A group of universities wants its own small satellite that films the ground in colour: harbours, floods, traffic. Still pictures from others arrive too late and show no movement. The satellite must hold a chosen place in view while it flies past, then turn to the next. It sends its film down in passes of about ten minutes.

The group will build twelve a year in its own workshop, which has plain machines and people who learn on them. Work on a finished satellite must be possible with hand tools, and its battery must charge without opening it up. A sponsor wants a smooth patch of at least 300 x 180 mm on the flank for a message.

It rides as a second passenger, standing on the launcher's four release bolts. It lives in vacuum, in a sun-synchronous orbit at 535 km. Bought radios run on 12 V and bolt down with M4 screws on a 50 mm grid.

| Subject | Target or limit |
|---|---|
| Ground detail, straight down | 1.4 m a pixel or finer |
| Scene | at least 12 x 5 km |
| Film | 10 frames a second |
| Turning | 2 degrees a second, reached within 15 s |
| After one attitude actuator fails | still turns at 2 degrees a second, however slowly reached |
| Power in full sun | at least 85 W; 40 W in its launch state |
| Size at launch | 1,150 long, 600 wide, 650 mm high |
| Mass | 50 kg at most |
| Launcher's bolts | four M6 on 384 x 152 mm |
| Launch load | 10 g along the bolts, 5 g across |
| Before separation | no power on board, by two independent breaks |
| Cost | €700,000 each, without launch |

**Design reasoning**

**Turning the brief into loads and optics**

1. **Focal length and aperture.** A 12,000 x 5,000 colour sensor with 3.2 µm pixels covers the scene. I choose a focal length of 1,430 mm: 3.2 µm x 535 km / 1.43 m = 1.2 m a pixel, so a scene of 14.4 x 6 km. The aperture is 250 mm, because diffraction then blurs by 0.55 µm / 0.25 m x 535 km = 1.18 m, which matches the pixel. At 200 mm it would be 1.47 m, too coarse.

2. **Launch load.** I design for 40 kg. At 10 g each of the four bolts carries 980 N; 5 g adds 490 N across each, if they share it evenly. Sideways, tipping adds 1,960 x 277 / 152 / 2 = 1,790 N along each, with the centre of mass near the axis.

**Fitting 1,430 mm of focus into a short body**

3. **Two mirrors and a corrector.** A plain lens of that focal length needs about 1,430 mm behind it, and only 1,150 is allowed. Two mirrors fold the light into about 450 mm between secondary and sensor; three silica lenses correct the field.

4. **The telescope is the structure.** A separate box would need walls: four of 800 x 480 x 2 mm weigh 8.3 kg, most of the margin to 50 kg. Instead a 25 mm bulkhead is the optical bench, and two rolled tubes, 280 mm across and 1 mm thick, stand on it. The rear one carries the secondary, the front one is the hood. Equipment panels surround them. Star trackers sit on the bulkhead too, so camera and trackers share one reference.

5. **Aluminium, for the cost.** Carbon tubes and ceramic mirrors would move less with heat, but need moulds and furnaces for only twelve sets a year. Mirrors and tube in aluminium grow alike, so only differences between them matter. A tube 0.2 K off moves the mirrors by 400 mm x 23e-6 x 0.2 = 1.8 µm, and the focus by nine times that, 17 µm, against a depth of 36 µm. Proportional heaters must hold that 0.2 K.

6. **Holding the primary.** Three titanium blades, 16 x 1.2 mm, give along the mirror's radius. At 10 g the 2.7 kg mirror puts up to 175 N on one: 175 x 11.5 / 51 mm³ = 39 MPa.

**Keeping it sharp in orbit**

7. **Focus drive.** The sensor's carriage slides 2 mm each way on four rods. A stepper turns a 30:1 worm and an M6 screw: 1 mm / 6,000 = 0.17 µm a step. The worm lets the motor lie crosswise; in line, its 60 mm would stick out behind. Two springs press with 20 N. With efficiencies of 0.2 and 0.3 that takes 20 x 1 / 6.28 / 0.2 / 30 / 0.3 = 1.8 N mm at the motor, which gives 40. A worm lead under 5 degrees holds without power.

**Turning a camera without shaking it**

8. **Four reaction wheels.** With an estimated inertia of 4.3 kg m², 2 degrees a second takes 0.15 N m s. An 80 mm steel flywheel stores 5.4e-4 kg m² x 628 rad/s = 0.34. The motor's 15 mN m gets there in 10 s. Three wheels would do, but a fourth, at equal angles to the others, replaces any one: 0.34 x 0.577 = 0.20 N m s. We make the wheels round bought frameless motors, which serves the cost. Each runs in two preloaded 6 mm bearings and stands on four silicone isolators. Three magnetic torquers unload them.

**Power on a narrow ride**

9. **One fixed panel, two folding wings.** One sheet filling 1,150 x 600 mm could hold enough cells, but would overhang its pylon legs by 232 mm instead of 142, and so sway more slowly. So a 900 x 420 mm panel carries two half-width wings that open like a book. With cells on both wing faces, 20 strings see the sun shut and 40 open: 20 x 0.21 A x 12 V = 50 W, and 101 W.

10. **Opening.** Four pin pullers free the wings. Two springs a wing give 84 N mm shut and 42 open; the latches take about 10. On the ground a 1.15 kg wing weighs 1.2 N m about its hinge, so tests need its weight taken off. There is no damper, and no switch tells that a wing is open; the array's current has to. The shock on the hinge stops and the cold cables' drag have to be worked out before release.

**Standing, shedding heat, staying dead**

11. **Feet.** Two milled feet hold M6 threads on 384 x 152 mm, with steel cones for the shear. The front foot hangs on a 4 mm frame that gives, so along the optical axis the rear one, on the bulkhead, takes nearly all of the 5 g. Each of its legs bends over 59 mm: 980 x 59 / 683 mm³ = 85 MPa, plus 7 from weight and tipping. 6061-T6 yields above 240.

12. **Heat.** White panels of 0.1 m² on the far side radiate at most 0.1 x 0.9 x 418 = 38 W at 20 °C, less what they absorb. The transmitter alone draws 40 W, so it runs only in passes. Phenolic insulators keep equipment and array heat out of the telescope.

13. **Two breaks.** A switch on each foot opens its own transistor in the supply. A pin-operated switch in series keeps the supply off on the stand; the charging port works regardless.

**Making twelve a year**

- Laser-cut plate and sheet: rings, frames, array skins and cores, lids, wheel brackets (bent). Only drill jigs to pay off.
- Milled: bulkhead, panels, feet, trays, hinge leaves. Pocket corners suit ordinary cutters.
- Turned: mirror blanks, lens barrel, secondary baffle, wheel parts, tracker bodies. The mirrors then get nickel, an optical polish and silver; the polish to figure is an optical shop's work.
- Blankets: laser-cut metallised fabric, curved or shaped over pads.
- Dowels, one in a hole and one in a radial slot, locate the telescope's joints from the bulkhead to the hood.

**Bought**

Sensor, lenses, motors, bearings, cells, heaters, radios, gyro, tracker heads, torquers, pin pullers, connectors.

**Cables**

- Harnesses run between the equipment panels and the blankets.
- Video goes straight from sensor to recorder.
- Copper braids carry the sensor's heat to its radiator and flex with the focus.
- Wing cables loop round the hinge line with slack.

**Assembly and service**

1. Bulkhead, primary, corrector, rear tube, secondary, hood.
2. Detector and focus drive.
3. Panels, pylons, feet, wheels, avionics, battery, radios, trackers, harness.
4. Top blanket, fixed panel, wings, lugs, hinge springs and pins.
5. Remaining blankets, radiators, data antenna.

Shims under the secondary set coarse focus and tilt. The far-side radiators unscrew from outside to reach the avionics. A hinge pin draws out once its clip is off.

**Check against the brief**

- Twelve a year: to be tested in working hours; the pieces need jigs, blanket pads and a mandrel for the tubes, but no moulds.
- Detail: 1.2 m by geometry; sharpness to be tested.
- Scene: met, 14.4 x 6 km against 12 x 5.
- Frames: to be tested; 60 million pixels x 10 bits x 10 = 6 Gbit/s, on four lanes of 2.5, 10 together.
- Turning: met by calculation, 10 s against 15; the inertia, and how steadily a place stays in view, to be measured.
- One actuator lost: met by calculation, 0.20 against 0.15 N m s.
- Power: met by calculation, 101 W and 50 W against 85 and 40.
- Size: met, about 1,005 x 521 x 582 mm against 1,150 x 600 x 650.
- Mass: met by calculation; a sum of the parts suggests 42 kg against 50, to be weighed.
- Launcher's bolts: met, M6 on 384 x 152 mm.
- Launch load: to be tested; the rear foot sees 92 MPa by calculation, 97 at 42 kg, against 240, and the 4 mm frame that holds the front foot is the doubtful piece. Its stress must be calculated before release, and the frame thickened if it yields.
- Two breaks: missed; they cut off all that hangs on the supply, while the battery's protection and the charge limiter lie ahead of them and stay live. That falls short of no power on board, but both guard the cells, so I would not cut them off, and I hold back the release until this is answered: can the buyer get the launcher's leave for these two?
- 12 V supply and 50 mm grid: met; of the radios, the navigation receiver alone takes 5 V, from a converter.
- Charging closed up: met, through the port.
- Hand tools: met for the avionics and the transmitter, behind screwed radiators; elsewhere inside, sewn and taped blankets must be cut open first, and sewn up again.
- Ten-minute passes: to be tested, for heat and for how much film gets through; the link's data rate has to be worked out first.
- Vacuum and orbit: to be tested, hot and cold in a vacuum chamber; bearings and focus drive run in vacuum grease, and the array's cores are vented.
- Message patch: met, 342 x 205 mm against 300 x 180, though array cables hang over its upper edge.
- Cost: not shown; quotes and working hours must be added up before release. Aluminium, plain sheet work and our own wheels serve it.

Weak spots still open: the focus depends on heater control, whose 0.2 K must be shown in vacuum; the wings cannot open against gravity, so a rig must carry them in tests. Open wings shade the side sun sensors, so each wing tip carries another. The model still has the battery's protection and the charge limiter ahead of the breaks.

design.py (build123d, millimetres) builds the pieces and their assembly, and ends with product, the parts list, where each made piece names the folder of its shop programs. Its other words: bodies: what moves as one, the first standing still; joins: how the copies of a body hold; joints: a tree, each at 0 in the pose drawn; stops: copies that meet at the end of a range; couples: gears, screws, belts and cables; springs: their two ends; cables: drawn only; order: each copy with the way it comes from, and how far; show: about six seconds of the product at work; bends: pressed aside as the other moves; yearly: how many are made in a year; spec: the ratings, loads, sizes and flows of such a product; drives: what moves each axis; tools: tool points with their payload; balances: it walks, flies, swims or balances. Part 1 of 5:

FILE: design.py
"""Colour video microsatellite of 40 kg: telescope, four reaction wheels, two solar wings, two star trackers."""
import math
import random
from functools import cache

from build123d import *


# x runs along the optical axis to the aperture. Heights count from that axis.
# Clock angles run about it from the top (0) over the near side (90) to the keel (180).
AXIS_Z = 277  # the optical axis over the separation feet
CLEAR = {2: 2.4, 2.5: 2.9, 3: 3.4, 4: 4.5, 5: 5.5, 6: 6.6}  # clearance holes
WASHER_T = 0.5

BULKHEAD_X, BULKHEAD_T, BULKHEAD_FLOOR = -345, 25, 2.5
FRAME_R, FRAME_T, FRAME_BORE = 238.9, 4, 256
BAY = 400
TUBE_D, TUBE_T = 280, 1
TUBE_HOLE_D, TUBE_HOLE_A = 4, 315  # for the mirror heater's lead
TUBE_GLUE, TUBE_SHORT = 0.2, 0.5  # the bond line round a tube; its ends stop short of the rings' faces
RING_FLAT, RING_T, RING_BOLT_R, RING_DOWEL_R = 152, 12, 153, 146
RING_CORNERS, RING_PAIR = [22.5 + 45 * k for k in range(8)], 3.5  # a tapped and a plain hole lie so many degrees either side of each corner
RING_DOWELS, FRAME_SCREWS = (0, 180), (45, 135, 225, 315)  # a pressed dowel and a seat for one lie RING_PAIR either side of each of RING_DOWELS
DOWEL_SLIP, DOWEL_SLOT = 4.02, 5  # of each pair of dowels, one slips into a reamed hole and the other into a radial slot of this length
DOWEL_PRESS = 3.98  # in a tube ring, where nothing else holds a dowel along its axis
HOIST_REAR, HOIST_FRONT, HOIST_NUT = [(152, a) for a in (45, 315)], [(185, a) for a in (67.5, 292.5)], 10.5  # four M8 threads for a lifting beam
PANEL_W, PANEL_T, PANEL_SKIN, PANEL_SCREW_Y, GRID = 112, 8, 1.2, 35, 50
SLIT_W, SLIT_X, PANEL_BEAM, PANEL_BEAM_Y = 5, 175, 2.5, (12, 48)  # slits leave two beams at a panel's front end
OPEN_SLIT_X = SLIT_X + SLIT_W + PANEL_BEAM
INSULATOR_D, INSULATOR_T, ARRAY_SPACER_H = 11, 2, 14
REAR_X = BULKHEAD_X + BULKHEAD_T
MIDDLE_X = REAR_X + BAY
HOOD_X = MIDDLE_X + FRAME_T
FRONT_X = HOOD_X + BAY
NOSE_X = FRONT_X + FRAME_T
REAR_BAY, FRONT_BAY = REAR_X + BAY / 2, HOOD_X + BAY / 2
DECK_R = RING_FLAT + PANEL_T
PANELS = [(REAR_BAY, a) for a in (0, 90, 135, 180, 270)] + [(FRONT_BAY, a) for a in (0, 45, 90, 180, 270, 315)]
PYLON_H, PYLON_T, PYLON_Y, PYLON_LEG, PYLON_FOOT = AXIS_Z - DECK_R - INSULATOR_T - ARRAY_SPACER_H, 16, 68, 14, 10
PYLON_TAP = PYLON_H - 20
STRUT_Z = DECK_R + INSULATOR_T + PYLON_TAP
ARRAY_PYLONS = (REAR_BAY - 3 * GRID, FRONT_BAY - 3 * GRID, FRONT_BAY + 3 * GRID)
# The separation feet bolt to the bulkhead and the middle frame, either side of the centre of mass
KEEL_T, KEEL_Y, KEEL_LEG, KEEL_BAR, KEEL_RIBS, KEEL_BOLT_R = 16, 76, 16, (6, 58), (165, 195), (180, 214)
KEEL_X, KEEL_H = (REAR_X + KEEL_T / 2, MIDDLE_X - KEEL_T / 2), AXIS_Z - DECK_R
CONE_H, CONE_SEAT, CONE_SEAT_L, SWITCH_TAPS = 6, 10, 5, (73, 85)
# The far side sheds the bus's heat: 0.1 m2 of white paint, about 27 W at 20 C
BUS_RADIATOR_A, POST_D, POSTS_X = (255, 285), 20, (REAR_BAY + 2 * GRID, FRONT_BAY - 3 * GRID, FRONT_BAY + 2 * GRID)
RADIATOR_SEAM_X, RADIATOR_SEAM = MIDDLE_X + FRAME_T / 2, 1
SADDLE_W, SADDLE_SCREW_Y, SADDLE_A, SADDLE_SEAT = 80, 14, 8, 7.5
AVIONICS_SADDLE_X, AVIONICS_SADDLE_T, TRANSMITTER_SADDLE_X, TRANSMITTER_SADDLE_T = 40, 16, 30, 30
BRIDGE_T, BRIDGE_LAP, BRIDGE_NOTCH = 2, 12, 16
VANES_X = (200, 300, 400)
HEATERS_X, HEATER_W, HEATER_T, HEATER_A, HEATER_SIDES = (-250, -120, 10), 100, 0.3, 88, (45, 225)  # three pairs of half shells

# ---- Telescope: two hyperboloids and three silica lenses; aperture 250, focal length 1430, 1.2 m a pixel from 535 km
M1_D, M1_HOLE, M1_T, M1_CURVE, M1_CONIC = 258, 74, 23, 1000, -1.13
M2_D, M2_T, M2_CURVE, M2_CONIC, M2_PILOT, M2_BOLT_R = 96, 18, 507, -6.03, 16, 20
SHIM_T, CUP_BORE, CUP_WALL, CUP_L = 1, 114, 1.5, 63
M2_BACK = SHIM_T + CUP_WALL  # from the spider
FLEXURE_R, FLEXURE_H, FLEXURE_SEAT, FLEXURES = 80, 22, 14, (30, 150, 270)
FLEXURE_PILOT, FLEXURE_PILOT_L, FLEXURE_PIN_D, FLEXURE_PIN_R = 9, 3, 2, 7
FLEXURE_FOOT_D, FLEXURE_FOOT_H, FLEXURE_HEAD_D, FLEXURE_HEAD_H = 20, 8, 18, 5
BLADE_W, BLADE_T, BLADE_ROOT = 16, 1.2, 2
BLADE_L = FLEXURE_H + FLEXURE_SEAT - FLEXURE_FOOT_H - FLEXURE_HEAD_H
MIRROR_HEATER_X, MIRROR_HEATER_W, MIRROR_HEATER_A = REAR_X + FLEXURE_H + 15, 20, 175
SPIDER_T, SPIDER_BOLT_R, SPIDER_ARMS, SPIDER_DOWELS = 16, 133, (45, 135, 225, 315), (90, 270)
BARREL_D, BARREL_L, BARREL_FLANGE, BARREL_BOLT_R, BARREL_BOLTS = 68, 70, 5, 39.5, (0, 120, 240)
LENS_D, LENS_CLEAR, LENS_EDGE, LENS_GAP, LENS_DEPTH = 56, 51, 6, 12, 54
FRONT_LENS, FIELD_LENS = (600, 96), (83, 192)  # radii of the hollow front and the domed back
BAFFLE_L, BAFFLE_LAP = 182, 12
LENS_SLEEVE_L, SENSOR_T, SENSOR_HOOD_L, SENSOR_WINDOW, WINDOW_R, HOOD_GAP, HOOD_WALL = 32, 3.5, 19, (42, 20), 3.2, 0.3, 1.5
FILTER = (46, 24, 1)
SINK = 12  # depth of the bulkhead's counterbores

# ---- Focus: 200 steps x 30 teeth to 1 mm of lead
FOCUS_TRAVEL, FOCUS_LEAD = 2, 1
ROD_PITCH, ROD_D, ROD_BASE, ROD_SEAT, ROD_SHOULDER, ROD_PLAY = 84, 8, 14, 2, 29.3, 0.03
CARRIAGE, CARRIAGE_T, BUSH_D, BUSH_L, BUSH_TIGHT = 104, 16, 12, 28, 0.05
PRELOAD_D, PRELOAD_WIRE, PRELOAD_COILS, PRELOAD_FREE = 17, 1, 8, 80
CARRIAGE_X = BULKHEAD_X - ROD_SHOULDER - FOCUS_TRAVEL - BUSH_L + CARRIAGE_T  # its front face
LIMIT_Y, LIMIT_SCREW, LIMIT_T = 25, 5, 3
DRIVE_X, DRIVE_T, DRIVE_BOSS = CARRIAGE_X - CARRIAGE_T - FOCUS_TRAVEL, 8, 14
MODULE, TEETH, WORM_D, WORM_L, GEAR_W, BACKLASH = 1, 30, 12, 18, 8, 0.15
WORM_CHAMFER = 2.5  # at each end, to below the root, so that the thread runs out without a feather edge
HELIX = math.degrees(math.asin(MODULE / WORM_D))
WORM_LEAD = math.pi * MODULE / math.cos(math.radians(HELIX))
WORM_BACK, WORM_Y, PILLOW_Z, PILLOW_T, PILLOW_SCREW = 26, 21.1, 18, 8, 8
MOUNT_T, MOTOR, MOTOR_L, MOTOR_BOLTS, MOTOR_PILOT = 6, 28, 60, 23, 22  # NEMA 11 face
BOARD_T = 1.6
DETECTOR_BOARD, DETECTOR_SCREWS, DETECTOR_PLUG = (76, 64), (64, 52), (-33.5, 0)
RADIATOR_Y, RADIATOR_L, RADIATOR_SCREW_Y, RADIATOR_T = 88, 134, 100, 1.5
BRAID_D, STRAP_BARREL, STRAP_PALM, STRAP_END_L, STRAP_LUG_Z, STRAP_BLOCK_Z = 8, 12, 4, 22, -22, 36
STRAP_Y, RADIATOR_FEET = (CARRIAGE + STRAP_BARREL) / 2, [(-RADIATOR_SCREW_Y, 0), (RADIATOR_SCREW_Y, 0)]
RADIATOR = [(-110, 0.75), (-RADIATOR_Y, 0.75), (-RADIATOR_Y, RADIATOR_L), (RADIATOR_Y, RADIATOR_L), (RADIATOR_Y, 0.75), (110, 0.75)]

# ---- Reaction wheels: 0.34 N m s each at 6000 rpm; 2 degrees a second of the body takes 0.15
BEARING_D, BEARING_BORE, BEARING_W, BEARING_LIP, COLLAR_D = 15, 6, 5, 12.6, 8.6  # bearing 696
FLANGE_D, FLANGE_T, FLANGE_NIP = 17, 1.2, 0.1  # bearing F696; its flange stands proud of the boss, so that the retainer clamps it
WAVE_T, WAVE_FREE, WAVE_GAP = 0.22, 1.3, 0.8
END_WASHER_T = 1.5
END_GAP = 0.4  # a shaft stops short of its end washer by more than two bearings' widths stray
JOURNAL_D, PILLOW_SEAT = BEARING_BORE - 0.01, BEARING_D - 0.01
WHEEL_SEAT = BEARING_D + 0.02  # the lower ring must slide; aluminium closes on it by 0.01 at -30 C
RETAINER_D, RETAINER_T, RETAINER_R = 28, 1.5, 10.3
WHEEL_D, WHEEL_BOLT_R, WHEEL_FLANGE, WHEEL_SPIGOT, WHEEL_DECK = 110, GRID, 5, 84, 8
STATOR_BORE, STATOR_D, STATOR_Z, BOSS_Z, SPACER_L = 26, 46, 14, 26, 8
FLYWHEEL_D, FLYWHEEL_H, MAGNET_D, WEB_Z, HUB_D = 80, 20, 53, 31, 8
MAGNET_Z, MAGNET_H = 12, 13  # the ring reaches 3 past the stator's teeth, for the Hall latches
TRIM_ROWS, TRIM_HOLES, TRIM_DEPTH = (18, 30), 6, 7
ISOLATOR_D, ISOLATOR_H, ISOLATOR_STUD = 12, 10, 6
COVER_H, COVER_FLANGE, HALL_D, HALL_BORE, HALL_R, HALL_SCREW_R = 40.5, 2.5, 78, 36, 23, 33
WHEEL_SOCKET_A, WHEEL_SOCKET_R, WHEEL_SOCKET, COVER_NOTCH = 135, 49, (10.4, 8.4, 7), 12
STATOR_LEAD_R, STATOR_LEADS = 20.5, (90, 120, 150)
BRACKET_T, BRACKET_KNEE, BRACKET_TOE, ROLL_SHIFT = 4, -19, 58, -13
SKEW = 35.26  # the spare wheel lies at equal angles to the other three
ROLL_REACH, SKEW_REACH = 55, 62

# ---- Equipment
TORQUER_D, TORQUER_L, TORQUER_Z, CLAMP_T, CLAMP_FOOT = 16, 180, 15, 12, 6
CELL_D, CELL_L, CELL_PITCH, CELL_COLUMNS = 18.4, 65, 20.5, 9  # 18650, three in series and six in parallel
STRIP_W, STRIP_SLIT, STRIP_TONGUE = 10, (8, 1), (6, 11)
PACK_HEATER = (170, 3, 36)
BATTERY, BATTERY_ROOM, BATTERY_FLOOR, BATTERY_LID_SCREWS = (204, 82, 48), (190, 76), 2, (197, 60)
HOLDER_T, HOLDER_Y, STRIP_T, LID_T, FOOT_T, PACK_WAY = 3, 20, 0.2, 1.5, 4, -90.5
TRAY, TRAY_FLOOR, TRAY_LEDGE, TRAY_EARS = (150, 112, 15), 1.5, 4.5, (158, 80)
AVIONICS_BOARD, BOARD_SCREWS, SOCKET_X, SOCKET_W, STACK_X = (142, 106), (130, 94), 25, 28, -56
JACKPOSTS, SOCKET_L = 21.97, 14  # micro-D of 21 ways, MIL-DTL-83513
STACK_H, STACK_TAIL = 8.5, 10.5  # stacking connectors of 2 mm pitch; the tails reach 4 into the one below
BATTERY_SOCKET_D, TRANSMITTER_H = 10, 66
AVIONICS_H = FOOT_T + 3 * TRAY[2] + LID_T
PORT_X, PORT_T, PORT_Y, PORT_H = FRONT_BAY - 2 * GRID, 40, GRID / 2, 110
PORT_SCREWS = [(-9, 14), (9, -14)]  # up the post and across it, from the socket
SAFE, SAFE_Z, SAFE_SCREWS, SAFE_PIN_D, SAFE_PIN_L = (20, 22, 14), 97, [(5, -7), (5, 7)], 4, 16

# ---- Star trackers
TRACKER_CANT, TRACKER_L, WRAP_R, CAP_L = 50, 150, 38, 27
TRACKERS = [(-149, -58, 57), (-183, -132, 153)]  # y and z of the foot, and the clock angle it leans to
TRACKER_PLATE_T, TRACKER_BOLTS = 6, [(153, 84), (153, 140), (233, 100), (233, 142)]
WEDGE_W, WEDGE_H, WEDGE_SLOPE, WEDGE_HEEL = 54, 31, 58, 34
WEDGE_SCREWS = [(-24, -15), (-24, 15), (2, 0)]
TRACKER_FLANGE, TRACKER_BOLT, TRACKER_NECK, TRACKER_BODY_L, BAFFLE_Z = 4, 43, 50, 58, 46
TRACKER_FIELD, TRACKER_PUPIL, BAFFLE_THROAT, TRACKER_VANE_T, TRACKER_VANE_EDGE = 20, 20, 26, 1, 0.1
TRACKER_VANES = {"A": (70, 28), "B": (84, 30.5), "C": (102, 33), "D": (124, 35), "E": (147, 35.8)}  # height and radius of each vane's seat

ARRAY_L, ARRAY_W, ARRAY_Z = 900, 420, AXIS_Z
CORE_T, SKIN_T, WING_INNER = 5, 0.5, 2
WING_GAP = 3
SANDWICH = CORE_T + 2 * SKIN_T
WING_Z = ARRAY_Z + SANDWICH + WING_GAP
PIN_HEAD = 7
HINGE_X, HINGE_Y, HINGE_Z = 190, (ARRAY_W + PIN_HEAD) / 2, WING_Z - WING_GAP / 2  # a pin's head draws out past the panels' edges
LEAF_L, LEAF_W, LEAF_EDGE, LEAF_SCREW, PIN_D = 52, 32, 6, (16, 22), 4
KNUCKLE_L, KNUCKLE_R, KNUCKLE_PLAY, PIN_PLAY = 6, 4.2, 0.25, 0.08  # a wing floats 0.5 each way, and may be 100 K warmer than the fixed panel
LEAF_IN, LEAF_GLUE, LEAF_LEAD = WING_GAP / 2 + SKIN_T, 0.1, 0.6
TOOTH_W, TOOTH_R, LATCH_T, LATCH_PLAY = 3, LEAF_IN + CORE_T + SKIN_T + 1, 0.3, 0.1
SPRING_HOLE = 1.5
SPRING_WIRE, SPRING_R, SPRING_TURNS, SPRING_PITCH, SPRING_LEG, SPRING_FREE = 0.8, LEAF_IN + CORE_T / 2, 20.5, 1.2, 12, 360
LUG_X, LUG_Y, LUG_SCREW, LUG_L, LUG_FLANGE, LUG_SHIM_T = 225, 78, 10.5, 28, 2, 0.5
LUG_PLATE, LUG_SLOT = (30, 16, 4), (6, 11)
PULLER_X, PULLER_SCREW, PULLER_DROP, PULLER_STROKE = LUG_X - 26, 12, 7, 7
SNUBBERS = [(x, s * LUG_Y) for s in (-1, 1) for x in (-400, 0, 400)]
NOTCH_X, NOTCH_Y = 372, -106  # the corner left free for the navigation antenna
# Stand-offs lie over the ribs: in the lugs' row, along the hinged edge, and at every corner of a wing
STAND_OFF, STAND_OFF_X, STAND_OFF_RIM = (20, 8), (90, 300), 5
STAND_OFF_CORNERS = [(-ARRAY_L / 2, -1), (NOTCH_X, -1), (-ARRAY_L / 2, 1), (ARRAY_L / 2, 1)]  # the ends of each wing's hinged edge, and its side
STAND_OFFS = ([(i * x, s * y) for s in (-1, 1) for y in (LUG_Y, ARRAY_W / 2 - STAND_OFF_RIM) for x in STAND_OFF_X for i in (-1, 1)]
              + [(x - math.copysign(STAND_OFF[0] / 2 + 1, x), s * (ARRAY_W / 2 - STAND_OFF_RIM)) for x, s in STAND_OFF_CORNERS])
END_STAND_OFFS = [(i * (ARRAY_L / 2 - STAND_OFF_RIM), s * y) for s in (-1, 1) for y in (WING_INNER + STAND_OFF[0] / 2 + 1, LUG_Y) for i in (-1, 1)]
STRING_CELLS, STRING_PITCH, STRING_W, STRING_T, STRING_BED = 8, 27, 50, 0.4, 0.15
STRING_ROWS, STRING_X = (31, 116, 168), (-330, -110, 110, 330)
LATTICE_PITCH, LATTICE_RIB, VENT_D, VENT_LANES = 89.5, 4, 1.5, (64, 85, 199)  # the vents lie clear of the rows of strings
FEED_X, FEED_Y, FEED_D = -130, 170, 6
POTTING = [(-186, -LUG_Y), (-123, -LUG_Y), (55, -LUG_Y), (352, -168), (420, -LUG_Y), (-186, LUG_Y), (395, LUG_Y)]
DABS = [(5 - ARRAY_L / 2, y) for y in (-192, -169, -149, -130, -98, -75, -51, 20, 69, 106, 164, 200)]
SUN_SENSORS = [(-372, -ARRAY_W / 2, 0), (-255, ARRAY_W / 2, 180), (-ARRAY_L / 2, 180, -90), (ARRAY_L / 2, 180, 90)]  # x, y, turn
SUN_T, SUN_SCREW, SUN_INSET, SUN_EYE = 2, 9, 10, 10.5
SUN_BRACKET = [(16, -SUN_T / 2), (-1.5 * SUN_T, -SUN_T / 2), (-1.5 * SUN_T, 12)]
SUN_TAB, SUN_TAB_EYE = (-ARRAY_L / 2, 110, -90), 16  # for the sensors that look up and down
TIP_SENSOR, TIP_SENSOR_X = (20, 5, 1.5), 12

# ---- Antennas
NAV_X, NAV_Y, NAV, NAV_T, NAV_PLATE_T, NAV_SCREW_X = 425, -160, 100, 13, 4, 358
NAV_PLUGS, STRUT_Y = [(-3, -10), (20, -30)], -140
STRUT_T = 2
STRUT = [(STRUT_Y - 8, ARRAY_Z - NAV_PLATE_T - 1), (STRUT_Y + 14, ARRAY_Z - NAV_PLATE_T - 1), (-76, 254), (-76, 236)]
COMMAND_X, COMMAND, COMMAND_T, COMMAND_DROP = 425, 46, 6, 27
COMMAND_SPOTS = [(-1, -180), (-1, -45), (1, 120), (1, 176)]  # the end that each looks out of, and y
COMMAND_FOOT, COMMAND_WALL, COMMAND_CORNER, COMMAND_SCREW = 36, 2, 4.2, (18, 12)
DATA_X, DATA_Y, DATA_Z, DATA, DATA_T, DATA_PLATE_T = 441, -157, -220, (108, 90), 9, 4
DATA_BOLTS, DATA_FOOT_X, DATA_FOOT_Y, DATA_BRACKET_T = [(232, 125), (232, 145)], 474, 25, 4
DATA_BRACKET = [(DATA_FOOT_X - 8, DATA_Z + DATA_BRACKET_T / 2), (NOSE_X + DATA_BRACKET_T / 2, DATA_Z + DATA_BRACKET_T / 2), (NOSE_X + DATA_BRACKET_T / 2, -122)]

SKIN_R, BLANKET_T, FILM_T, CRINKLE = 240, 1, 0.5, 6
STITCHED = 0.85  # what is left of a blanket's thickness at a hem
WRAP_X, COVER_X, FLAT_X = -305, (-130, 5), (188, 481)
TOP_A, SIDE_A, HEM_A, BELLY_A, KEEL_A = 45, 76, 100, 115, 158  # clock angles of the seams
COVER_Y, COVER_TOP_X, COVER_TOP_A, COVER_CORNER = 276, (-95, -10), (81, 106), 0.55
COVER_RISE = [(COVER_X[0], 0), (-124, 0.2), (-116, 0.48), (-106, 0.8), (COVER_TOP_X[0], 1), (COVER_TOP_X[1], 1), (-4, 0.8), (0, 0.5), (3, 0.22), (COVER_X[1], 0)]
FLAT_Y, FLAT_A = 242, (69, 110)
FILM_X, FILM_A, FILM_VENTS = (-280, 62), (27, SIDE_A), (10, 17)
TAPE_A, TAPE_H, TAPE_LABEL_X, TAPE_PATCH_X = 107, 29, (-263, -230), (-288, -266)
FOCAL_X, FOCAL_Y, FOCAL_Z = -484, 90, 70
FOCAL_WRAP = [(-FOCAL_Y + 0.5, FOCAL_Z - 1), (-FOCAL_Y + 0.5, -FOCAL_Z + 0.5), (FOCAL_Y - 0.5, -FOCAL_Z + 0.5), (FOCAL_Y - 0.5, FOCAL_Z - 1)]
FOCAL_LID = [(BULKHEAD_X - BLANKET_T, FOCAL_Z - 0.5), (FOCAL_X + 0.5, FOCAL_Z - 0.5), (FOCAL_X + 0.5, -FOCAL_Z)]
HUMP = [(0, -469, -372, 57), (25, -463, -373, 56), (50, -456, -375, 54), (75, -448, -378, 52), (92, -442, -382, 48), (99, -432, -390, 36)]  # z, x from, x to, half width
HARNESS_D, HARNESS_X, HARNESS_R, HARNESS_A, HUMP_HOLE = 22, -410, 211, 5, 30
BUNDLE_X, BUNDLE_A = (64, 154), 33
CABLE_HOLES = [(195, 75), (195, 180)]  # in the bulkhead, for the trackers
COAX_HOLE, ARRAY_HOLE, NAV_HOLE, DATA_HOLE = (-240, 8), (0, 18), (375, 8), (472, 123)  # x and clock angle
COMMAND_HOLE = (350, -39)
KEEL_HOLES = [(KEEL_X[0] + 34, KEEL_Y), (KEEL_X[1] - 34, KEEL_Y)]
# Swellings over what lies beneath: their height along x, and their share of it round the clock
SWELLINGS = [
    ([(-345, 36), (-332, 45), (-318, 43), (-305, 30), (-260, 35), (-90, 35), (65, 21), (170, 4), (360, 4), (488, 0)], [(115, 0), (120, 0.6), (126, 0.9), (135, 1), (146, 1), (152, 0.6), (158, 0)]),
    ([(165, 0), (215, 32), (302, 32), (360, 0)], [(126, 0), (135, 0.8), (141, 1), (148, 1), (158, 0)]),
    ([(360, 0), (385, 30), (430, 32), (465, 8), (488, 0)], [(115, 0), (121, 0.7), (128, 1), (135, 1), (142, 0.3), (147, 0)]),
    ([(-345, 6), (-332, 11), (-318, 8), (-305, 0)], [(68, 0), (80, 1), (112, 1), (126, 0)]),
    ([(74, 0), (96, 11), (463, 11), (488, 0)], [(55, 0), (58, 1), (69, 1), (80, 0)]),
]
BULKHEAD_WRAP_A = (68, KEEL_A)
TUBE_BLANKET_R, TUBE_BLANKET_A = TUBE_D / 2 + HEATER_T + BLANKET_T, HEATER_A - 2


# ---------------------------------------------------------------- helpers
def sin(a):
    return math.sin(math.radians(a))


def cos(a):
    return math.cos(math.radians(a))


def clock(r, a):
    """y and z of the point at radius r and clock angle a."""
    return -r * sin(a), r * cos(a)


def corners(length, width):
    return [(i * length / 2, j * width / 2) for i in (-1, 1) for j in (-1, 1)]


def spaced(first, last, steps):
    return [first + (last - first) * k / steps for k in range(steps + 1)]


def between(table, at):
    """Reads a table of (place, value) rows along straight lines; 0 outside it."""
    for (p, u), (q, v) in zip(table, table[1:]):
        if p <= at <= q:
            return u + (v - u) * (at - p) / (q - p)
    return 0


def sag(r, curve, conic=0):
    """The depth of an optical face at radius r."""
    return r * r / curve / (1 + math.sqrt(1 - (1 + conic) * (r / curve) ** 2))


def flat(location):
    return location.position.X, location.position.Y


def face_at(origin, normal, x_dir=None):
    return Plane(origin=origin, x_dir=x_dir, z_dir=normal)


def holes(plane, points, d, depth):
    """Holes that go into the part from a plane whose normal points out of it."""
    with Locations(*[plane.location * Pos(*p) for p in points]):
        Cylinder(d / 2, depth, align=(Align.CENTER, Align.CENTER, Align.MAX), mode=Mode.SUBTRACT)


def through(points, d):
    """Holes through the whole part, along z."""
    holes(Plane.XY.offset(500), points, d, 1000)


def top(z):
    return Plane.XY.offset(z)


def under(z, points):
    """The plane and points for holes that go up from height z."""
    return face_at((0, 0, z), (0, 0, -1), (1, 0, 0)), [(x, -y) for x, y in points]


def half_section(*points):
    """The half section of a turned piece from (radius, z) corners; a third number is the chamfer there."""
    outline = []
    for before, corner, after in zip(points[-1:] + points[:-1], points, points[1:] + points[:1]):
        here = Vector(*corner[:2])
        outline += [here + (Vector(*other[:2]) - here).normalized() * corner[2] for other in (before, after)] if len(corner) > 2 else [here]
    return Face(Wire.make_polygon([(p.X, 0, p.Y) for p in outline]))


def bent_section(path, t):
    """The edge of a bent sheet, from its middle line in x and z; the inside radius is one thickness."""
    line = [Vector(x, 0, z) for x, z in path]
    ways = [(b - a).normalized() for a, b in zip(line, line[1:])]
    lefts = [Vector(-w.Z, 0, w.X) for w in ways]
    mitres = [lefts[0], *[(m + n) / (1 + m.dot(n)) for m, n in zip(lefts, lefts[1:])], lefts[-1]]
    sides = {s: [p + m * s * t / 2 for p, m in zip(line, mitres)] for s in (1, -1)}
    face = Face(Wire.make_polygon(sides[1] + sides[-1][::-1]))
    for k in range(1, len(line) - 1):
        for s in (1, -1):
            inside = s * lefts[k - 1].dot(ways[k]) > 0
            face = face.fillet_2d(t if inside else 2 * t, [face.vertices().sort_by_distance(sides[s][k])[0]])
    return face


def rolled_section(x, r, t, first, last):
    """The edge of a rolled sheet of outer radius r, between two clock angles."""
    arcs = [[Vector(x, *clock(q, a)) for a in spaced(first, last, 2)] for q in (r, r - t)]
    return Face(Wire([Edge.make_three_point_arc(*arcs[0]), Edge.make_line(arcs[0][2], arcs[1][2]), Edge.make_three_point_arc(*arcs[1][::-1]), Edge.make_line(arcs[1][0], arcs[0][0])]))


def ring(outer, bore, length):
    with BuildPart() as part:
        Cylinder(outer / 2, length, align=UP)
        through([(0, 0)], bore)
    return part.part


def plate(outline, t):
    with BuildPart() as part:
        extrude(outline, t, dir=(0, 0, 1))
    return part.part


UP = (Align.CENTER, Align.CENTER, Align.MIN)
DOWN = (Align.CENTER, Align.CENTER, Align.MAX)
CUT = Mode.SUBTRACT
MIDDLE = [(0, 0)]


# ---------------------------------------------------------------- structure
KEEL_BOLTS = [clock(r, a) for a in KEEL_RIBS for r in KEEL_BOLT_R]
RING_BOLTS = [clock(RING_BOLT_R, a - RING_PAIR) for a in RING_CORNERS]
DOWELS, DOWEL_SEATS = [[clock(RING_DOWEL_R, a + s * RING_PAIR) for a in RING_DOWELS] for s in (1, -1)]
SPIDER_PINS = [clock(SPIDER_BOLT_R, a) for a in SPIDER_DOWELS]
FLEXURE_PINS = [clock(FLEXURE_R + FLEXURE_PIN_R, a) for a in FLEXURES]
TUBE_HOLE_Z = MIRROR_HEATER_X - REAR_X - TUBE_SHORT


def sector_windows(inner, outer, ribs, rib, corner, pads=(), wide=()):
    """Windows in a ring, between radial ribs at the given clock angles. wide: clock angle and width of further ribs."""
    with BuildSketch() as sketch:
        Circle(outer)
        Circle(inner, mode=CUT)
        with Locations(*[Rot(0, 0, a) for a in ribs]):
            Rectangle(rib, outer + 1, align=(Align.CENTER, Align.MIN), mode=CUT)
        for a, width in wide:
            with Locations(Rot(0, 0, a)):
                Rectangle(width, outer + 1, align=(Align.CENTER, Align.MIN), mode=CUT)
        for a in pads:
            with Locations(Rot(0, 0, a)):
                RectangleRounded(18, 2 * (RADIATOR_SCREW_Y + 9), 8.9, mode=CUT)
        fillet([v for v in sketch.vertices() if is_corner(sketch.sketch, v)], corner)
    return sketch.sketch


def is_corner(sketch, vertex):
    ways = [e.tangent_at(0 if (e @ 0 - Vector(vertex)).length < 1e-5 else 1) for e in sketch.edges() if min((e @ u - Vector(vertex)).length for u in (0, 1)) < 1e-5]
    return len(ways) == 2 and abs(ways[0].dot(ways[1])) < 0.999


def dowel_slot(point):
    """Lies along the radius, so that it clocks a piece whatever the distance between its two dowels."""
    with BuildSketch() as sketch:
        with Locations(Pos(*point) * Rot(0, 0, math.degrees(math.atan2(point[1], point[0])))):
            SlotOverall(DOWEL_SLOT, DOWEL_SLIP)
    return sketch.sketch


def dowel_seats(pair, depth):
    """A hole for the first dowel of a pair, and a slot for the second."""
    through(pair[:1], DOWEL_SLIP)
    extrude(dowel_slot(pair[1]), depth, dir=(0, 0, 1), mode=CUT)


@cache
def make_bulkhead():
    """The optical bench: the primary stands on its front, the focal plane and the trackers on its back"""
    front, rods = top(BULKHEAD_T), corners(ROD_PITCH, ROD_PITCH)
    with BuildPart() as part:
        Cylinder(FRAME_R, BULKHEAD_T, align=UP)
        through(MIDDLE, BARREL_D)
        inner = sector_windows(70, 141, range(30, 360, 60), 4, 9, pads=(30, 90, 150))
        outer = sector_windows(163, 227, range(-150, 180, 30), 4, 9, wide=[(a, 18) for a in KEEL_RIBS])
        extrude(Pos(0, 0, BULKHEAD_FLOOR) * (inner + outer), BULKHEAD_T, dir=(0, 0, 1), mode=CUT)
        holes(front, DOWEL_SEATS, 4, 10)
        holes(front, FLEXURE_PINS, FLEXURE_PIN_D, 5)
        through(RING_BOLTS, CLEAR[5])
        holes(*under(0, RING_BOLTS), 10, SINK - 2)
        holes(*under(0, [clock(*h) for h in HOIST_REAR]), 8, 20)
        holes(front, [clock(FLEXURE_R, a) for a in FLEXURES], FLEXURE_PILOT, FLEXURE_PILOT_L + 1)
        through(rods + [clock(FLEXURE_R, a) for a in FLEXURES], CLEAR[4])
        holes(front, rods, 8, SINK)
        holes(*under(0, rods), ROD_BASE, ROD_SEAT)
        holes(*under(0, [clock(FLEXURE_R, a) for a in FLEXURES]), 8, SINK)
        holes(*under(0, [clock(BARREL_BOLT_R, a) for a in BARREL_BOLTS] + [clock(*b) for b in TRACKER_BOLTS] + RADIATOR_FEET), 4, 14)
        through(KEEL_BOLTS, CLEAR[6])
        holes(*under(0, KEEL_BOLTS), 11, SINK - 2)
        through([clock(*h) for h in CABLE_HOLES], 12)
        through([clock(HARNESS_R, HARNESS_A)], HARNESS_D + 3)
    return part.part


@cache
def make_telescope_tube():
    """Rolled, butt welded, dressed flush, and stretched to size within 0.1 on a mandrel; one carries the secondary, the other is the hood.
    The small hole takes the mirror heater's lead in a grommet; in the hood it is only a vent"""
    with BuildPart() as part:
        Cylinder(TUBE_D / 2, BAY - 2 * TUBE_SHORT, align=UP)
        through(MIDDLE, TUBE_D - 2 * TUBE_T)
        holes(face_at((*clock(TUBE_D / 2, TUBE_HOLE_A), TUBE_HOLE_Z), (*clock(1, TUBE_HOLE_A), 0)), MIDDLE, TUBE_HOLE_D, 2 * TUBE_T)
    return part.part


@cache
def make_tube_ring():
    """Bonded to a tube's end on a jig, which holds both rings by their faces and dowel holes, parallel and a bay apart.
    The hood's rings are turned over: their plain holes then lie over the others' threads, and a straight key passes them;
    their hole and slot lie over the others' pressed dowels"""
    with BuildPart() as part:
        with BuildSketch():
            RegularPolygon(RING_FLAT, 8, major_radius=False, rotation=22.5)
            Circle(TUBE_D / 2 + TUBE_GLUE, mode=CUT)
        extrude(amount=RING_T)
        through(RING_BOLTS, 5)
        through([clock(RING_BOLT_R, a + RING_PAIR) for a in RING_CORNERS], CLEAR[5])
        through([clock(RING_DOWEL_R, a) for a in FRAME_SCREWS], 4)
        through(DOWELS, DOWEL_PRESS)
        dowel_seats(DOWEL_SEATS, RING_T)
        for a in range(0, 360, 45):
            holes(face_at((*clock(RING_FLAT, a), RING_T / 2), (*clock(1, a), 0), (0, 0, 1)), [(0, -PANEL_SCREW_Y), (0, PANEL_SCREW_Y)], 4, 12)
    return part.part


@cache
def make_ring_frame():
    """Carries the blankets; in the middle the spider and the front foot, at the front two lifting nuts"""
    with BuildPart() as part:
        Cylinder(FRAME_R, FRAME_T, align=UP)
        through(MIDDLE, FRAME_BORE)
        wide = [(a, 50) for a in KEEL_RIBS] + [(a, 28) for _, a in HOIST_FRONT]
        extrude(sector_windows(170, 225, RING_CORNERS, 12, 8, wide=wide), FRAME_T, dir=(0, 0, 1), mode=CUT)
        through(RING_BOLTS, CLEAR[5])
        dowel_seats(DOWELS, FRAME_T)
        dowel_seats(SPIDER_PINS, FRAME_T)
        through(KEEL_BOLTS, CLEAR[6])
        through([clock(*h) for h in HOIST_FRONT], HOIST_NUT)
        through([clock(SPIDER_BOLT_R, a) for a in SPIDER_ARMS] + [clock(*b) for b in DATA_BOLTS], 4)
        with Locations(*[(*clock(RING_DOWEL_R, a), FRAME_T) for a in FRAME_SCREWS]):
            CounterSinkHole(CLEAR[4] / 2, 4.5, counter_sink_angle=90)
    return part.part


@cache
def make_hood_vane():
    """Stops stray light in the hood"""
    return ring(TUBE_D - 2 * TUBE_T - 2 * TUBE_GLUE, FRAME_BORE, 1)


@cache
def make_equipment_panel(slit=True):
    """A waffle with M4 threads where its ribs cross; the plain face, at z = 0, takes the units. Its front end hangs on two beams,
    which give along the tube at 400 N/mm, so that the panel grows without moving the mirrors apart"""
    inner, outer = PANEL_BEAM_Y
    with BuildPart() as part:
        Box(BAY, PANEL_W, PANEL_T, align=DOWN)
        with BuildSketch(top(-PANEL_T)):
            with GridLocations(GRID, GRID, 6, 2):
                RectangleRounded(GRID - 4, GRID - 4, 10)
            for end, length in ((-1, 32), (1, 18)):
                with Locations(*[(end * (3 * GRID + 2 + length / 2), s * GRID / 2) for s in (-1, 1)]):
                    RectangleRounded(length, GRID - 4, 8.5)
        extrude(amount=PANEL_T - PANEL_SKIN, mode=CUT)
        if slit:
            with BuildSketch():
                with Locations((SLIT_X, 0)):
                    SlotOverall(2 * outer, SLIT_W, rotation=90)
                with Locations(*[(OPEN_SLIT_X, s * (inner + PANEL_W / 2)) for s in (-1, 1)]):
                    SlotOverall(PANEL_W, SLIT_W, rotation=90)
            extrude(amount=-PANEL_T, mode=CUT)
        with Locations((-BAY / 2, 0, -PANEL_T), (BAY / 2, 0, -PANEL_T)):
            Box(2 * RING_T + 2, PANEL_W, INSULATOR_T, align=UP, mode=CUT)
        through([(i * GRID, j * GRID) for i in range(-3, 4) for j in (-1, 0, 1)], 4)
        through(corners(BAY - RING_T, 2 * PANEL_SCREW_Y), CLEAR[4])
    return part.part


@cache
def make_panel_insulator():
    """Under each end of a panel; it keeps the units' heat out of the telescope's rings"""
    with BuildPart() as part:
        with BuildSketch():
            Rectangle(4, 2 * PANEL_SCREW_Y)
            with GridLocations(0, 2 * PANEL_SCREW_Y, 1, 2):
                Circle(INSULATOR_D / 2)
        extrude(amount=INSULATOR_T)
        through([(0, -PANEL_SCREW_Y), (0, PANEL_SCREW_Y)], CLEAR[4])
    return part.part


@cache
def make_thermal_washer():
    """Bonded above and below each foot of the pylons, the battery and the focal radiator, whose screws are stainless"""
    return ring(INSULATOR_D, CLEAR[4], INSULATOR_T)


@cache
def make_array_spacer():
    """Parts the array from a pylon's leg. With the washers under its foot, a pylon passes 0.03 W/K"""
    r, bore = PYLON_LEG / 2, CLEAR[6] / 2
    with BuildPart() as part:
        revolve(half_section((bore, 0), (r, 0), (r, ARRAY_SPACER_H, 0.3), (bore, ARRAY_SPACER_H)), Axis.Z)
    return part.part


@cache
def make_pylon():
    """Three carry the array."""
    span = 2 * PYLON_Y + PYLON_LEG
    with BuildPart() as part:
        with BuildSketch() as side:
            Rectangle(span, PYLON_H, align=(Align.CENTER, Align.MIN))
            with Locations((0, PYLON_FOOT)):
                Rectangle(span - 2 * PYLON_LEG, PYLON_H, align=(Align.CENTER, Align.MIN), mode=CUT)
            fillet(side.vertices().group_by(Axis.Y)[1], 5.5)
        extrude(amount=PYLON_T / 2, both=True)
        holes(Plane.XZ, [(k * GRID, 0) for k in (-1, 0, 1)], CLEAR[4], PYLON_FOOT)
        holes(face_at((0, PYLON_H, 0), (0, 1, 0), (1, 0, 0)), [(-PYLON_Y, 0), (PYLON_Y, 0)], 6, 13)
        for s in (-1, 1):
            holes(face_at((s * span / 2, 0, 0), (s, 0, 0), (0, 1, 0)), [(PYLON_TAP, 0)], 3, PYLON_LEG)
    return part.part


@cache
def make_separation_foot():
    """Two legs with M6 threads for the launcher's release bolts. At 10 g along them and 5 g across they see under 100 MPa"""
    span, (near, far), sole = 2 * KEEL_Y + KEEL_LEG, KEEL_BAR, KEEL_H - CONE_H
    with BuildPart() as part:
        with BuildSketch() as side:
            with Locations((0, near)):
                Rectangle(span, sole - near, align=(Align.CENTER, Align.MIN))
            with Locations((0, far)):
                Rectangle(span - 2 * KEEL_LEG, KEEL_H, align=(Align.CENTER, Align.MIN), mode=CUT)
            fillet(side.vertices().group_by(Axis.Y)[1], 6.5)
            with Locations((0, (near + far) / 2)):
                RectangleRounded(72, 32, 8, mode=CUT)
        extrude(amount=KEEL_T / 2, both=True)
        through([(y, -z - DECK_R) for y, z in KEEL_BOLTS], 6)
        for d, depth in ((CONE_SEAT, CONE_SEAT_L + 1), (6, 21)):
            holes(face_at((0, sole, 0), (0, 1, 0), (1, 0, 0)), [(-KEEL_Y, 0), (KEEL_Y, 0)], d, depth)
        holes(face_at((-span / 2, 0, 0), (-1, 0, 0), (0, 1, 0)), [(h, 0) for h in SWITCH_TAPS], 3, KEEL_LEG)
    return part.part


@cache
def make_separation_cone():
    """Sits in a cup of the launcher and takes the shear. The bolts' cutters and the push-off springs stay with the launcher"""
    spigot, bore = CONE_SEAT / 2 + 0.02, CLEAR[6] / 2
    with BuildPart() as part:
        revolve(half_section((bore, -CONE_SEAT_L), (spigot, -CONE_SEAT_L, 0.4), (spigot, 0), (KEEL_LEG / 2, 0), (KEEL_LEG / 2, 1), (KEEL_LEG / 2 - 3, CONE_H), (bore, CONE_H)), Axis.Z)
    return part.part


POST_L = FRAME_R - DECK_R


@cache
def make_heat_post():
    """Screws into a panel by its M4 stud, with a bar through the cross hole, and carries a radiator of the far side"""
    r = POST_D / 2
    with BuildPart() as part:
        revolve(half_section((0, -7.5), (2, -7.5, 0.5), (2, -1.5), (1.5, -1.5), (1.5, 0), (r, 0), (r, POST_L, 4), (0, POST_L)), Axis.Z)
        holes(top(POST_L), MIDDLE, 4, 12)
        holes(Plane.YZ.offset(r), [(0, POST_L - 22)], 4.5, POST_D)
    return part.part


AVIONICS_X = REAR_BAY - GRID


def side_radiator(first, last, middle, reach):
    """A rolled sheet from one station to another, screwed to its posts and to two saddles that stand so far either side of a unit's middle."""
    half = (BUS_RADIATOR_A[1] - BUS_RADIATOR_A[0]) / 2
    screws = [(x, 0) for x in POSTS_X if first < x < last] + [(middle + x, a) for x, a in corners(2 * reach, 2 * SADDLE_A)]
    with BuildPart() as part:
        extrude(rolled_section(first, SKIN_R, BLANKET_T, -half, half), last - first, dir=(1, 0, 0))
        with Locations(*[Rot(a, 0, 0) * Pos(x, 0, SKIN_R) for x, a in screws]):
            Cylinder(CLEAR[4] / 2, 5, mode=CUT)
    return part.part


@cache
def make_bus_radiator():
    """Takes the place of the blanket on the far side of the rear bay, and unscrews from outside for work on the avionics"""
    return side_radiator(WRAP_X, RADIATOR_SEAM_X - RADIATOR_SEAM / 2, AVIONICS_X, AVIONICS_SADDLE_X)


@cache
def make_transmitter_radiator():
    """The same for the front bay; a sheet of its own, so that it does not tie down the rear panel's free end"""
    return side_radiator(RADIATOR_SEAM_X + RADIATOR_SEAM / 2, NOSE_X, FRONT_BAY, TRANSMITTER_SADDLE_X)


SADDLE_SCREWS = [(-SADDLE_SCREW_Y, 0), (SADDLE_SCREW_Y, 0)]


def saddle_seats(unit_h):
    """Where the radiator's screws enter the saddle on a unit of that height."""
    return [face_at(Vector(*clock(SKIN_R - BLANKET_T, a)) - (0, DECK_R + unit_h), (*clock(1, a), 0), (0, 0, 1)) for a in (-SADDLE_A, SADDLE_A)]


def saddle(unit_h, t):
    """A block that fills the gap between a unit and the radiator; both its faces are laid in thermal grease."""
    with BuildPart() as part:
        with BuildSketch():
            Rectangle(SADDLE_W, SKIN_R, align=(Align.CENTER, Align.MIN))
            with Locations((0, -DECK_R - unit_h)):
                Circle(SKIN_R - BLANKET_T, mode=Mode.INTERSECT)
        extrude(amount=t / 2, both=True)
        for screw in saddle_seats(unit_h):
            holes(screw, MIDDLE, 4, 12)
    return part.part


@cache
def make_avionics_saddle():
    """Screwed to the avionics' lid from below"""
    with BuildPart() as part:
        add(saddle(AVIONICS_H, AVIONICS_SADDLE_T))
        holes(Plane.XZ, SADDLE_SCREWS, 4, 10)
    return part.part


@cache
def make_transmitter_saddle():
    """Screwed down on the transmitter's heat face; two pass its 40 W with 9 K"""
    above = face_at((0, 2 * SADDLE_SEAT, 0), (0, 1, 0), (1, 0, 0))
    with BuildPart() as part:
        add(saddle(TRANSMITTER_H, TRANSMITTER_SADDLE_T))
        holes(above, SADDLE_SCREWS, CLEAR[4], 2 * SADDLE_SEAT)
        holes(above, SADDLE_SCREWS, 8, SADDLE_SEAT)
    return part.part


BRIDGE_KNEE = (DECK_R + BRIDGE_T / 2) * sin(22.5) / cos(22.5)
BRIDGE_LEG = BRIDGE_KNEE - PANEL_W / 2 + BRIDGE_LAP
BRIDGE = [(-PANEL_W / 2, BRIDGE_T / 2), (BRIDGE_KNEE, BRIDGE_T / 2), (BRIDGE_KNEE + BRIDGE_LEG * cos(45), BRIDGE_T / 2 - BRIDGE_LEG * sin(45))]
BRIDGE_FLANGE, BRIDGE_SCREWS = Pos(0, 0, -DECK_R) * Rot(0, 45, 0) * Pos(0, 0, DECK_R + BRIDGE_T), [(-GRID, 0), (-GRID, -GRID)]


@cache
def make_heat_bridge():
    """Lies under the transponder, and leads its 8 W round the corner to the transmitter's panel; the notch clears the transmitter's foot"""
    with BuildPart() as part:
        extrude(bent_section(BRIDGE, BRIDGE_T), PANEL_W / 2, both=True)
        with Locations((PANEL_W / 2 + 2, PANEL_W / 2 - BRIDGE_NOTCH)):
            Box(GRID, GRID, GRID, align=(Align.MIN, Align.MIN, Align.CENTER), mode=CUT)
        through(corners(2 * GRID, 2 * GRID), CLEAR[4])
        holes(Plane(BRIDGE_FLANGE), BRIDGE_SCREWS, CLEAR[4], BRIDGE_T)
    return part.part


# ---------------------------------------------------------------- telescope
@cache
def make_primary_mirror():
    with BuildPart() as part:
        Cylinder(M1_D / 2, M1_T + 12, align=UP)
        with BuildSketch(Plane.XZ):
            with BuildLine():
                face = [(r, M1_T + sag(r, M1_CURVE, M1_CONIC)) for r in spaced(M1_HOLE / 2 - 1, M1_D / 2 + 1, 8)]
                Spline(*face)
                Polyline(face[-1], (face[-1][0], 2 * M1_T), (face[0][0], 2 * M1_T), face[0])
            make_face()
        revolve(axis=Axis.Z, mode=CUT)
        through(MIDDLE, M1_HOLE)
        holes(*under(0, [clock(59, a) for a in range(0, 360, 60)]), 32, 15)
        holes(*under(0, [clock(103, a) for a in range(15, 360, 30)]), 42, 15)
        holes(*under(0, [clock(FLEXURE_R, a) for a in FLEXURES]), FLEXURE_HEAD_D + 0.1, FLEXURE_SEAT)
    return part.part

@cache
def make_mirror_flexure():
    """A blade that lies square to the mirror's radius, along which it gives at 350 N/mm. Its head is bonded in the mirror's middle plane,
    so that the mirror grows without bending; a pilot centres it on the bulkhead, and a dowel clocks it"""
    tip, pilot, neck = FLEXURE_H + FLEXURE_SEAT, FLEXURE_PILOT / 2 - 0.015, FLEXURE_FOOT_H + BLADE_L
    foot, blade, head = FLEXURE_FOOT_D / 2, BLADE_W / 2, FLEXURE_HEAD_D / 2
    with BuildPart() as part:
        revolve(half_section((0, -FLEXURE_PILOT_L), (pilot, -FLEXURE_PILOT_L, 0.4), (pilot, 0), (foot, 0), (foot, FLEXURE_FOOT_H), (head, FLEXURE_FOOT_H), (head, tip, 0.4), (0, tip)), Axis.Z)
        revolve(half_section((blade, FLEXURE_FOOT_H), (foot, FLEXURE_FOOT_H), (foot, neck), (blade, neck)), Axis.Z, mode=CUT)
        with BuildSketch(Plane.YZ):
            with Locations(*[(s * (BLADE_T + FLEXURE_FOOT_D) / 2, FLEXURE_FOOT_H + BLADE_L / 2) for s in (-1, 1)]):
                RectangleRounded(FLEXURE_FOOT_D, BLADE_L, BLADE_ROOT)
        extrude(amount=FLEXURE_FOOT_D, both=True, mode=CUT)
        holes(*under(-FLEXURE_PILOT_L, MIDDLE), 4, 9)
        holes(*under(0, [(0, FLEXURE_PIN_R)]), FLEXURE_PIN_D + 0.1, 5)
    return part.part


@cache
def make_secondary_mirror():
    """Convex and silvered, with a pilot on its back"""
    face, pilot = [(r, M2_T - sag(r, M2_CURVE, M2_CONIC)) for r in spaced(0, M2_D / 2, 8)], M2_BACK + 4
    with BuildPart() as part:
        with BuildSketch(Plane.XZ):
            with BuildLine():
                Spline(*face)
                Polyline(face[-1], (M2_D / 2, 0), (M2_PILOT / 2 - 0.02, 0), (M2_PILOT / 2 - 0.02, 0.5 - pilot), (M2_PILOT / 2 - 0.52, -pilot), (0, -pilot), face[0])
            make_face()
        revolve(axis=Axis.Z)
        holes(*under(0, M2_BOLTS), 4, 13)
    return part.part


M2_BOLTS = [clock(M2_BOLT_R, a) for a in BARREL_BOLTS]


@cache
def make_secondary_shim():
    """One under each screw, lapped to size on the collimator. 0.1 off all three moves the focus by 0.9;
    0.02 off one tilts out the coma of 0.09 between the mirrors' axes"""
    return ring(12, CLEAR[4], SHIM_T)


@cache
def make_secondary_baffle():
    """A cup round the secondary; with the primary baffle it keeps the direct view off the detector"""
    r, pilot = CUP_BORE / 2, M2_PILOT / 2 + 0.1
    with BuildPart() as part:
        revolve(half_section((pilot, 0), (r + CUP_WALL, 0, 0.4), (r + CUP_WALL, CUP_L), (r, CUP_L), (r, CUP_WALL), (pilot, CUP_WALL)), Axis.Z)
        through(M2_BOLTS, CLEAR[4])
    return part.part


@cache
def make_spider():
    """Holds the secondary mirror on four arms; two dowels centre it"""
    with BuildPart() as part:
        Cylinder(TUBE_D / 2 - 2, SPIDER_T, align=UP)
        extrude(sector_windows(30, FRAME_BORE / 2, SPIDER_ARMS, 3, 6.5), SPIDER_T, dir=(0, 0, 1), mode=CUT)
        through(MIDDLE, M2_PILOT)
        through(SPIDER_PINS, 4)
        through(M2_BOLTS + [clock(SPIDER_BOLT_R, a) for a in SPIDER_ARMS], CLEAR[4])
    return part.part


@cache
def make_corrector_barrel():
    """Passes through the bulkhead and the primary; the lenses go in from its flange"""
    r, bore, back = BARREL_D / 2 - 0.03, LENS_D / 2 + 0.1, -BARREL_FLANGE
    with BuildPart() as part:
        revolve(half_section((bore, back, 0.5), (45, back, 0.5), (45, 0), (r, 0), (r, BARREL_L + back, 0.5), (bore - 2, BARREL_L + back), (bore - 2, LENS_DEPTH + back), (bore, LENS_DEPTH + back)), Axis.Z)
        through([clock(BARREL_BOLT_R, a) for a in BARREL_BOLTS], CLEAR[4])
    return part.part


@cache
def make_lens_spacer():
    """Sets the gap between two corrector lenses"""
    return ring(LENS_D, LENS_D - 4, LENS_GAP)


@cache
def make_lens_sleeve():
    """Holds the last lens, and reaches back into the sensor's hood"""
    return ring(LENS_D, LENS_D - 4, LENS_SLEEVE_L)


@cache
def make_sensor_hood():
    """Bonded on the sensor, with the filter over its window. It laps the lens sleeve by 4 to 8 without touching, and shuts out stray light and the gears' dust"""
    bore, wall = LENS_D / 2 + HOOD_GAP, HOOD_WALL
    with BuildPart() as part:
        revolve(half_section((0, 0), (bore + wall, 0, 0.4), (bore + wall, SENSOR_HOOD_L), (bore, SENSOR_HOOD_L, 0.5), (bore, wall), (0, wall)), Axis.Z)
        extrude(rounded(*SENSOR_WINDOW, WINDOW_R), wall, mode=CUT)
    return part.part


@cache
def make_primary_baffle():
    """Reaches as far forward as the light from the primary lets it"""
    return ring(BARREL_D + 2, BARREL_D, BAFFLE_L)


# ---------------------------------------------------------------- focus
@cache
def make_guide_rod():
    """Its shoulder is the carriage's front stop"""
    end, r = BULKHEAD_X - DRIVE_X, (ROD_D - ROD_PLAY) / 2
    with BuildPart() as part:
        revolve(half_section((0, -ROD_SEAT), (ROD_BASE / 2 - 0.02, -ROD_SEAT, 0.4), (ROD_BASE / 2 - 0.02, ROD_SHOULDER), (r, ROD_SHOULDER), (r, end, 0.4), (0, end)), Axis.Z)
        holes(*under(-ROD_SEAT, MIDDLE), 4, 13)
        holes(top(end), MIDDLE, 4, 12)
    return part.part


LIMIT_POCKET = face_at((-LIMIT_Y, CARRIAGE / 2, -CARRIAGE_T / 2), (0, 1, 0))
LIMIT_SEAT = face_at((LIMIT_Y, CARRIAGE / 2, DRIVE_T / 2), (0, 1, 0), (1, 0, 0))
LIMIT_SCREWS = [(-LIMIT_SCREW, 0), (LIMIT_SCREW, 0)]
STRAP_SEATS = [face_at((s * CARRIAGE / 2, STRAP_LUG_Z, -CARRIAGE_T / 2), (s, 0, 0), (0, 1, 0)) for s in (-1, 1)]
STRAP_SCREWS = [(s * STRAP_Y, STRAP_BLOCK_Z) for s in (1, -1)]


@cache
def make_carriage():
    """Carries the detector board on the face z = 0, and in its edges the limit switch's magnet and the heat straps' threads"""
    with BuildPart() as part:
        with BuildSketch():
            RectangleRounded(CARRIAGE, CARRIAGE, 10)
        extrude(amount=-CARRIAGE_T)
        with BuildSketch():
            RectangleRounded(72, 42, 5)
            RectangleRounded(54, 70, 5)
        extrude(amount=-5, mode=CUT)
        through(corners(ROD_PITCH, ROD_PITCH) + MIDDLE, BUSH_D)
        holes(top(0), corners(*DETECTOR_SCREWS), 2.5, 8)
        holes(LIMIT_POCKET, MIDDLE, 3.1, 2)
        for edge in STRAP_SEATS:
            holes(edge, MIDDLE, 4, 9)
    return part.part


@cache
def make_guide_bush():
    """Pressed into the carriage, then sized with a ball. On its rod it lets the sensor tilt by 0.06 degrees at most"""
    r = (BUSH_D + BUSH_TIGHT) / 2
    with BuildPart() as part:
        revolve(half_section((ROD_D / 2, 0), (r, 0), (r, CARRIAGE_T - 0.5), (r - 0.2, CARRIAGE_T), (r - 0.2, BUSH_L, 0.4), (ROD_D / 2, BUSH_L, 0.3)), Axis.Z)
    return part.part


@cache
def make_focus_spring():
    """Two press the carriage back with 10 N each, so that the nut and the bearings have no play without weight"""
    return ring(PRELOAD_D, PRELOAD_D - 2 * PRELOAD_WIRE, BULKHEAD_X - CARRIAGE_X)


@cache
def make_focus_nut():
    """Pressed into the carriage, M6"""
    with BuildPart() as part:
        revolve(half_section((3, 0), ((BUSH_D + BUSH_TIGHT) / 2, 0), ((BUSH_D + BUSH_TIGHT) / 2, 10, 0.4), (3, 10)), Axis.Z)
    return part.part


@cache
def make_lead_screw():
    """M6 towards the nut; the collar bears on the front bearing; z counts back from the drive plate's face"""
    seat, end = DRIVE_BOSS - 2 * BEARING_W, WORM_BACK + GEAR_W / 2 + 8 - END_GAP
    with BuildPart() as part:
        revolve(half_section((0, -11), (3, -11, 0.7), (3, 0.5), (2.3, 0.5), (2.3, 2.5), (COLLAR_D / 2, 2.5), (COLLAR_D / 2, seat), (JOURNAL_D / 2, seat), (JOURNAL_D / 2, end, 0.3), (0, end)), Axis.Z)
        holes(top(end), MIDDLE, 3, 8)
    return part.part


def gear_outline():
    """Involute teeth of 20 degrees in the wheel's end plane, the first on +x."""
    pitch_r = TEETH * WORM_LEAD / math.pi / 2
    pressure = math.atan(math.tan(math.radians(20)) / cos(HELIX))
    base_r, involute = pitch_r * math.cos(pressure), lambda a: math.tan(a) - a
    half = lambda r: (WORM_LEAD / 2 - BACKLASH) / pitch_r / 2 + involute(pressure) - involute(math.acos(min(base_r / r, 1)))
    radii, at = spaced(pitch_r - 1.25 * MODULE, pitch_r + MODULE, 5), lambda r, a: Vector(r * math.cos(a), r * math.sin(a))
    edges = []
    for k in range(TEETH):
        a, step = 2 * math.pi * k / TEETH, 2 * math.pi / TEETH
        rise, fall = [at(r, a - half(r)) for r in radii], [at(r, a + half(r)) for r in radii[::-1]]
        edges += [Edge.make_spline(rise), Edge.make_three_point_arc(rise[-1], at(radii[-1], a), fall[0]), Edge.make_spline(fall),
                  Edge.make_three_point_arc(fall[-1], at(radii[0], a + step / 2), at(radii[0], a + step - half(radii[0])))]
    return Face(Wire(edges))


@cache
def make_worm_wheel():
    """One hub bears on the rear bearing, the other takes the set screw"""
    twist = math.degrees(GEAR_W * math.tan(math.radians(HELIX)) / (TEETH * WORM_LEAD / math.pi / 2))
    front, back = DRIVE_BOSS - WORM_BACK, GEAR_W / 2 + 8
    with BuildPart() as part:
        add(Solid.extrude_linear_with_rotation(Pos(0, 0, -GEAR_W / 2) * Rot(0, 0, -twist / 2) * gear_outline(), (0, 0, 0), (0, 0, GEAR_W), twist))
        revolve(half_section((0, front), (COLLAR_D / 2, front), (COLLAR_D / 2, 0), (7, 0), (7, back, 0.4), (0, back)), Axis.Z)
        through(MIDDLE, BEARING_BORE)
        holes(face_at((-7, 0, back - 4), (-1, 0, 0)), MIDDLE, 3, 7)
    return part.part


WORM_ROOT_W = WORM_LEAD / 2 - 2.5 * MODULE * math.tan(math.radians(20))


@cache
def make_worm():
    """One start, right-handed, under 5 degrees of lead: it locks itself. Worm, screw and bushes run in PFPE vacuum grease"""
    r, root, j = WORM_D / 2 + MODULE, WORM_D / 2 - 1.25 * MODULE, BEARING_BORE / 2 + 0.003
    foot, head, mouth = -PILLOW_Z - BEARING_W, PILLOW_Z + 19, WORM_ROOT_W / 2 + (r + 0.2 - root) * math.tan(math.radians(20))
    groove = half_section((root, -WORM_ROOT_W / 2), (r + 0.2, -mouth), (r + 0.2, mouth), (root, WORM_ROOT_W / 2))
    turn = Solid.sweep(groove, Wire([Edge.make_helix(WORM_LEAD, WORM_LEAD, WORM_D / 2)]), is_frenet=True)
    with BuildPart() as part:
        revolve(half_section((0, foot), (j, foot, 0.3), (j, -PILLOW_Z), (COLLAR_D / 2, -PILLOW_Z), (COLLAR_D / 2, -WORM_L / 2), (r, -WORM_L / 2, WORM_CHAMFER), (r, WORM_L / 2, WORM_CHAMFER),
                             (COLLAR_D / 2, WORM_L / 2), (COLLAR_D / 2, PILLOW_Z), (j, PILLOW_Z), (j, head, 0.3), (0, head)), Axis.Z)
        for k in range(-4, 4):
            add(Pos(0, 0, k * WORM_LEAD) * turn, mode=CUT)
    return part.part


RETAINER_SCREWS = [clock(RETAINER_R, a) for a in (90, 210, 330)]
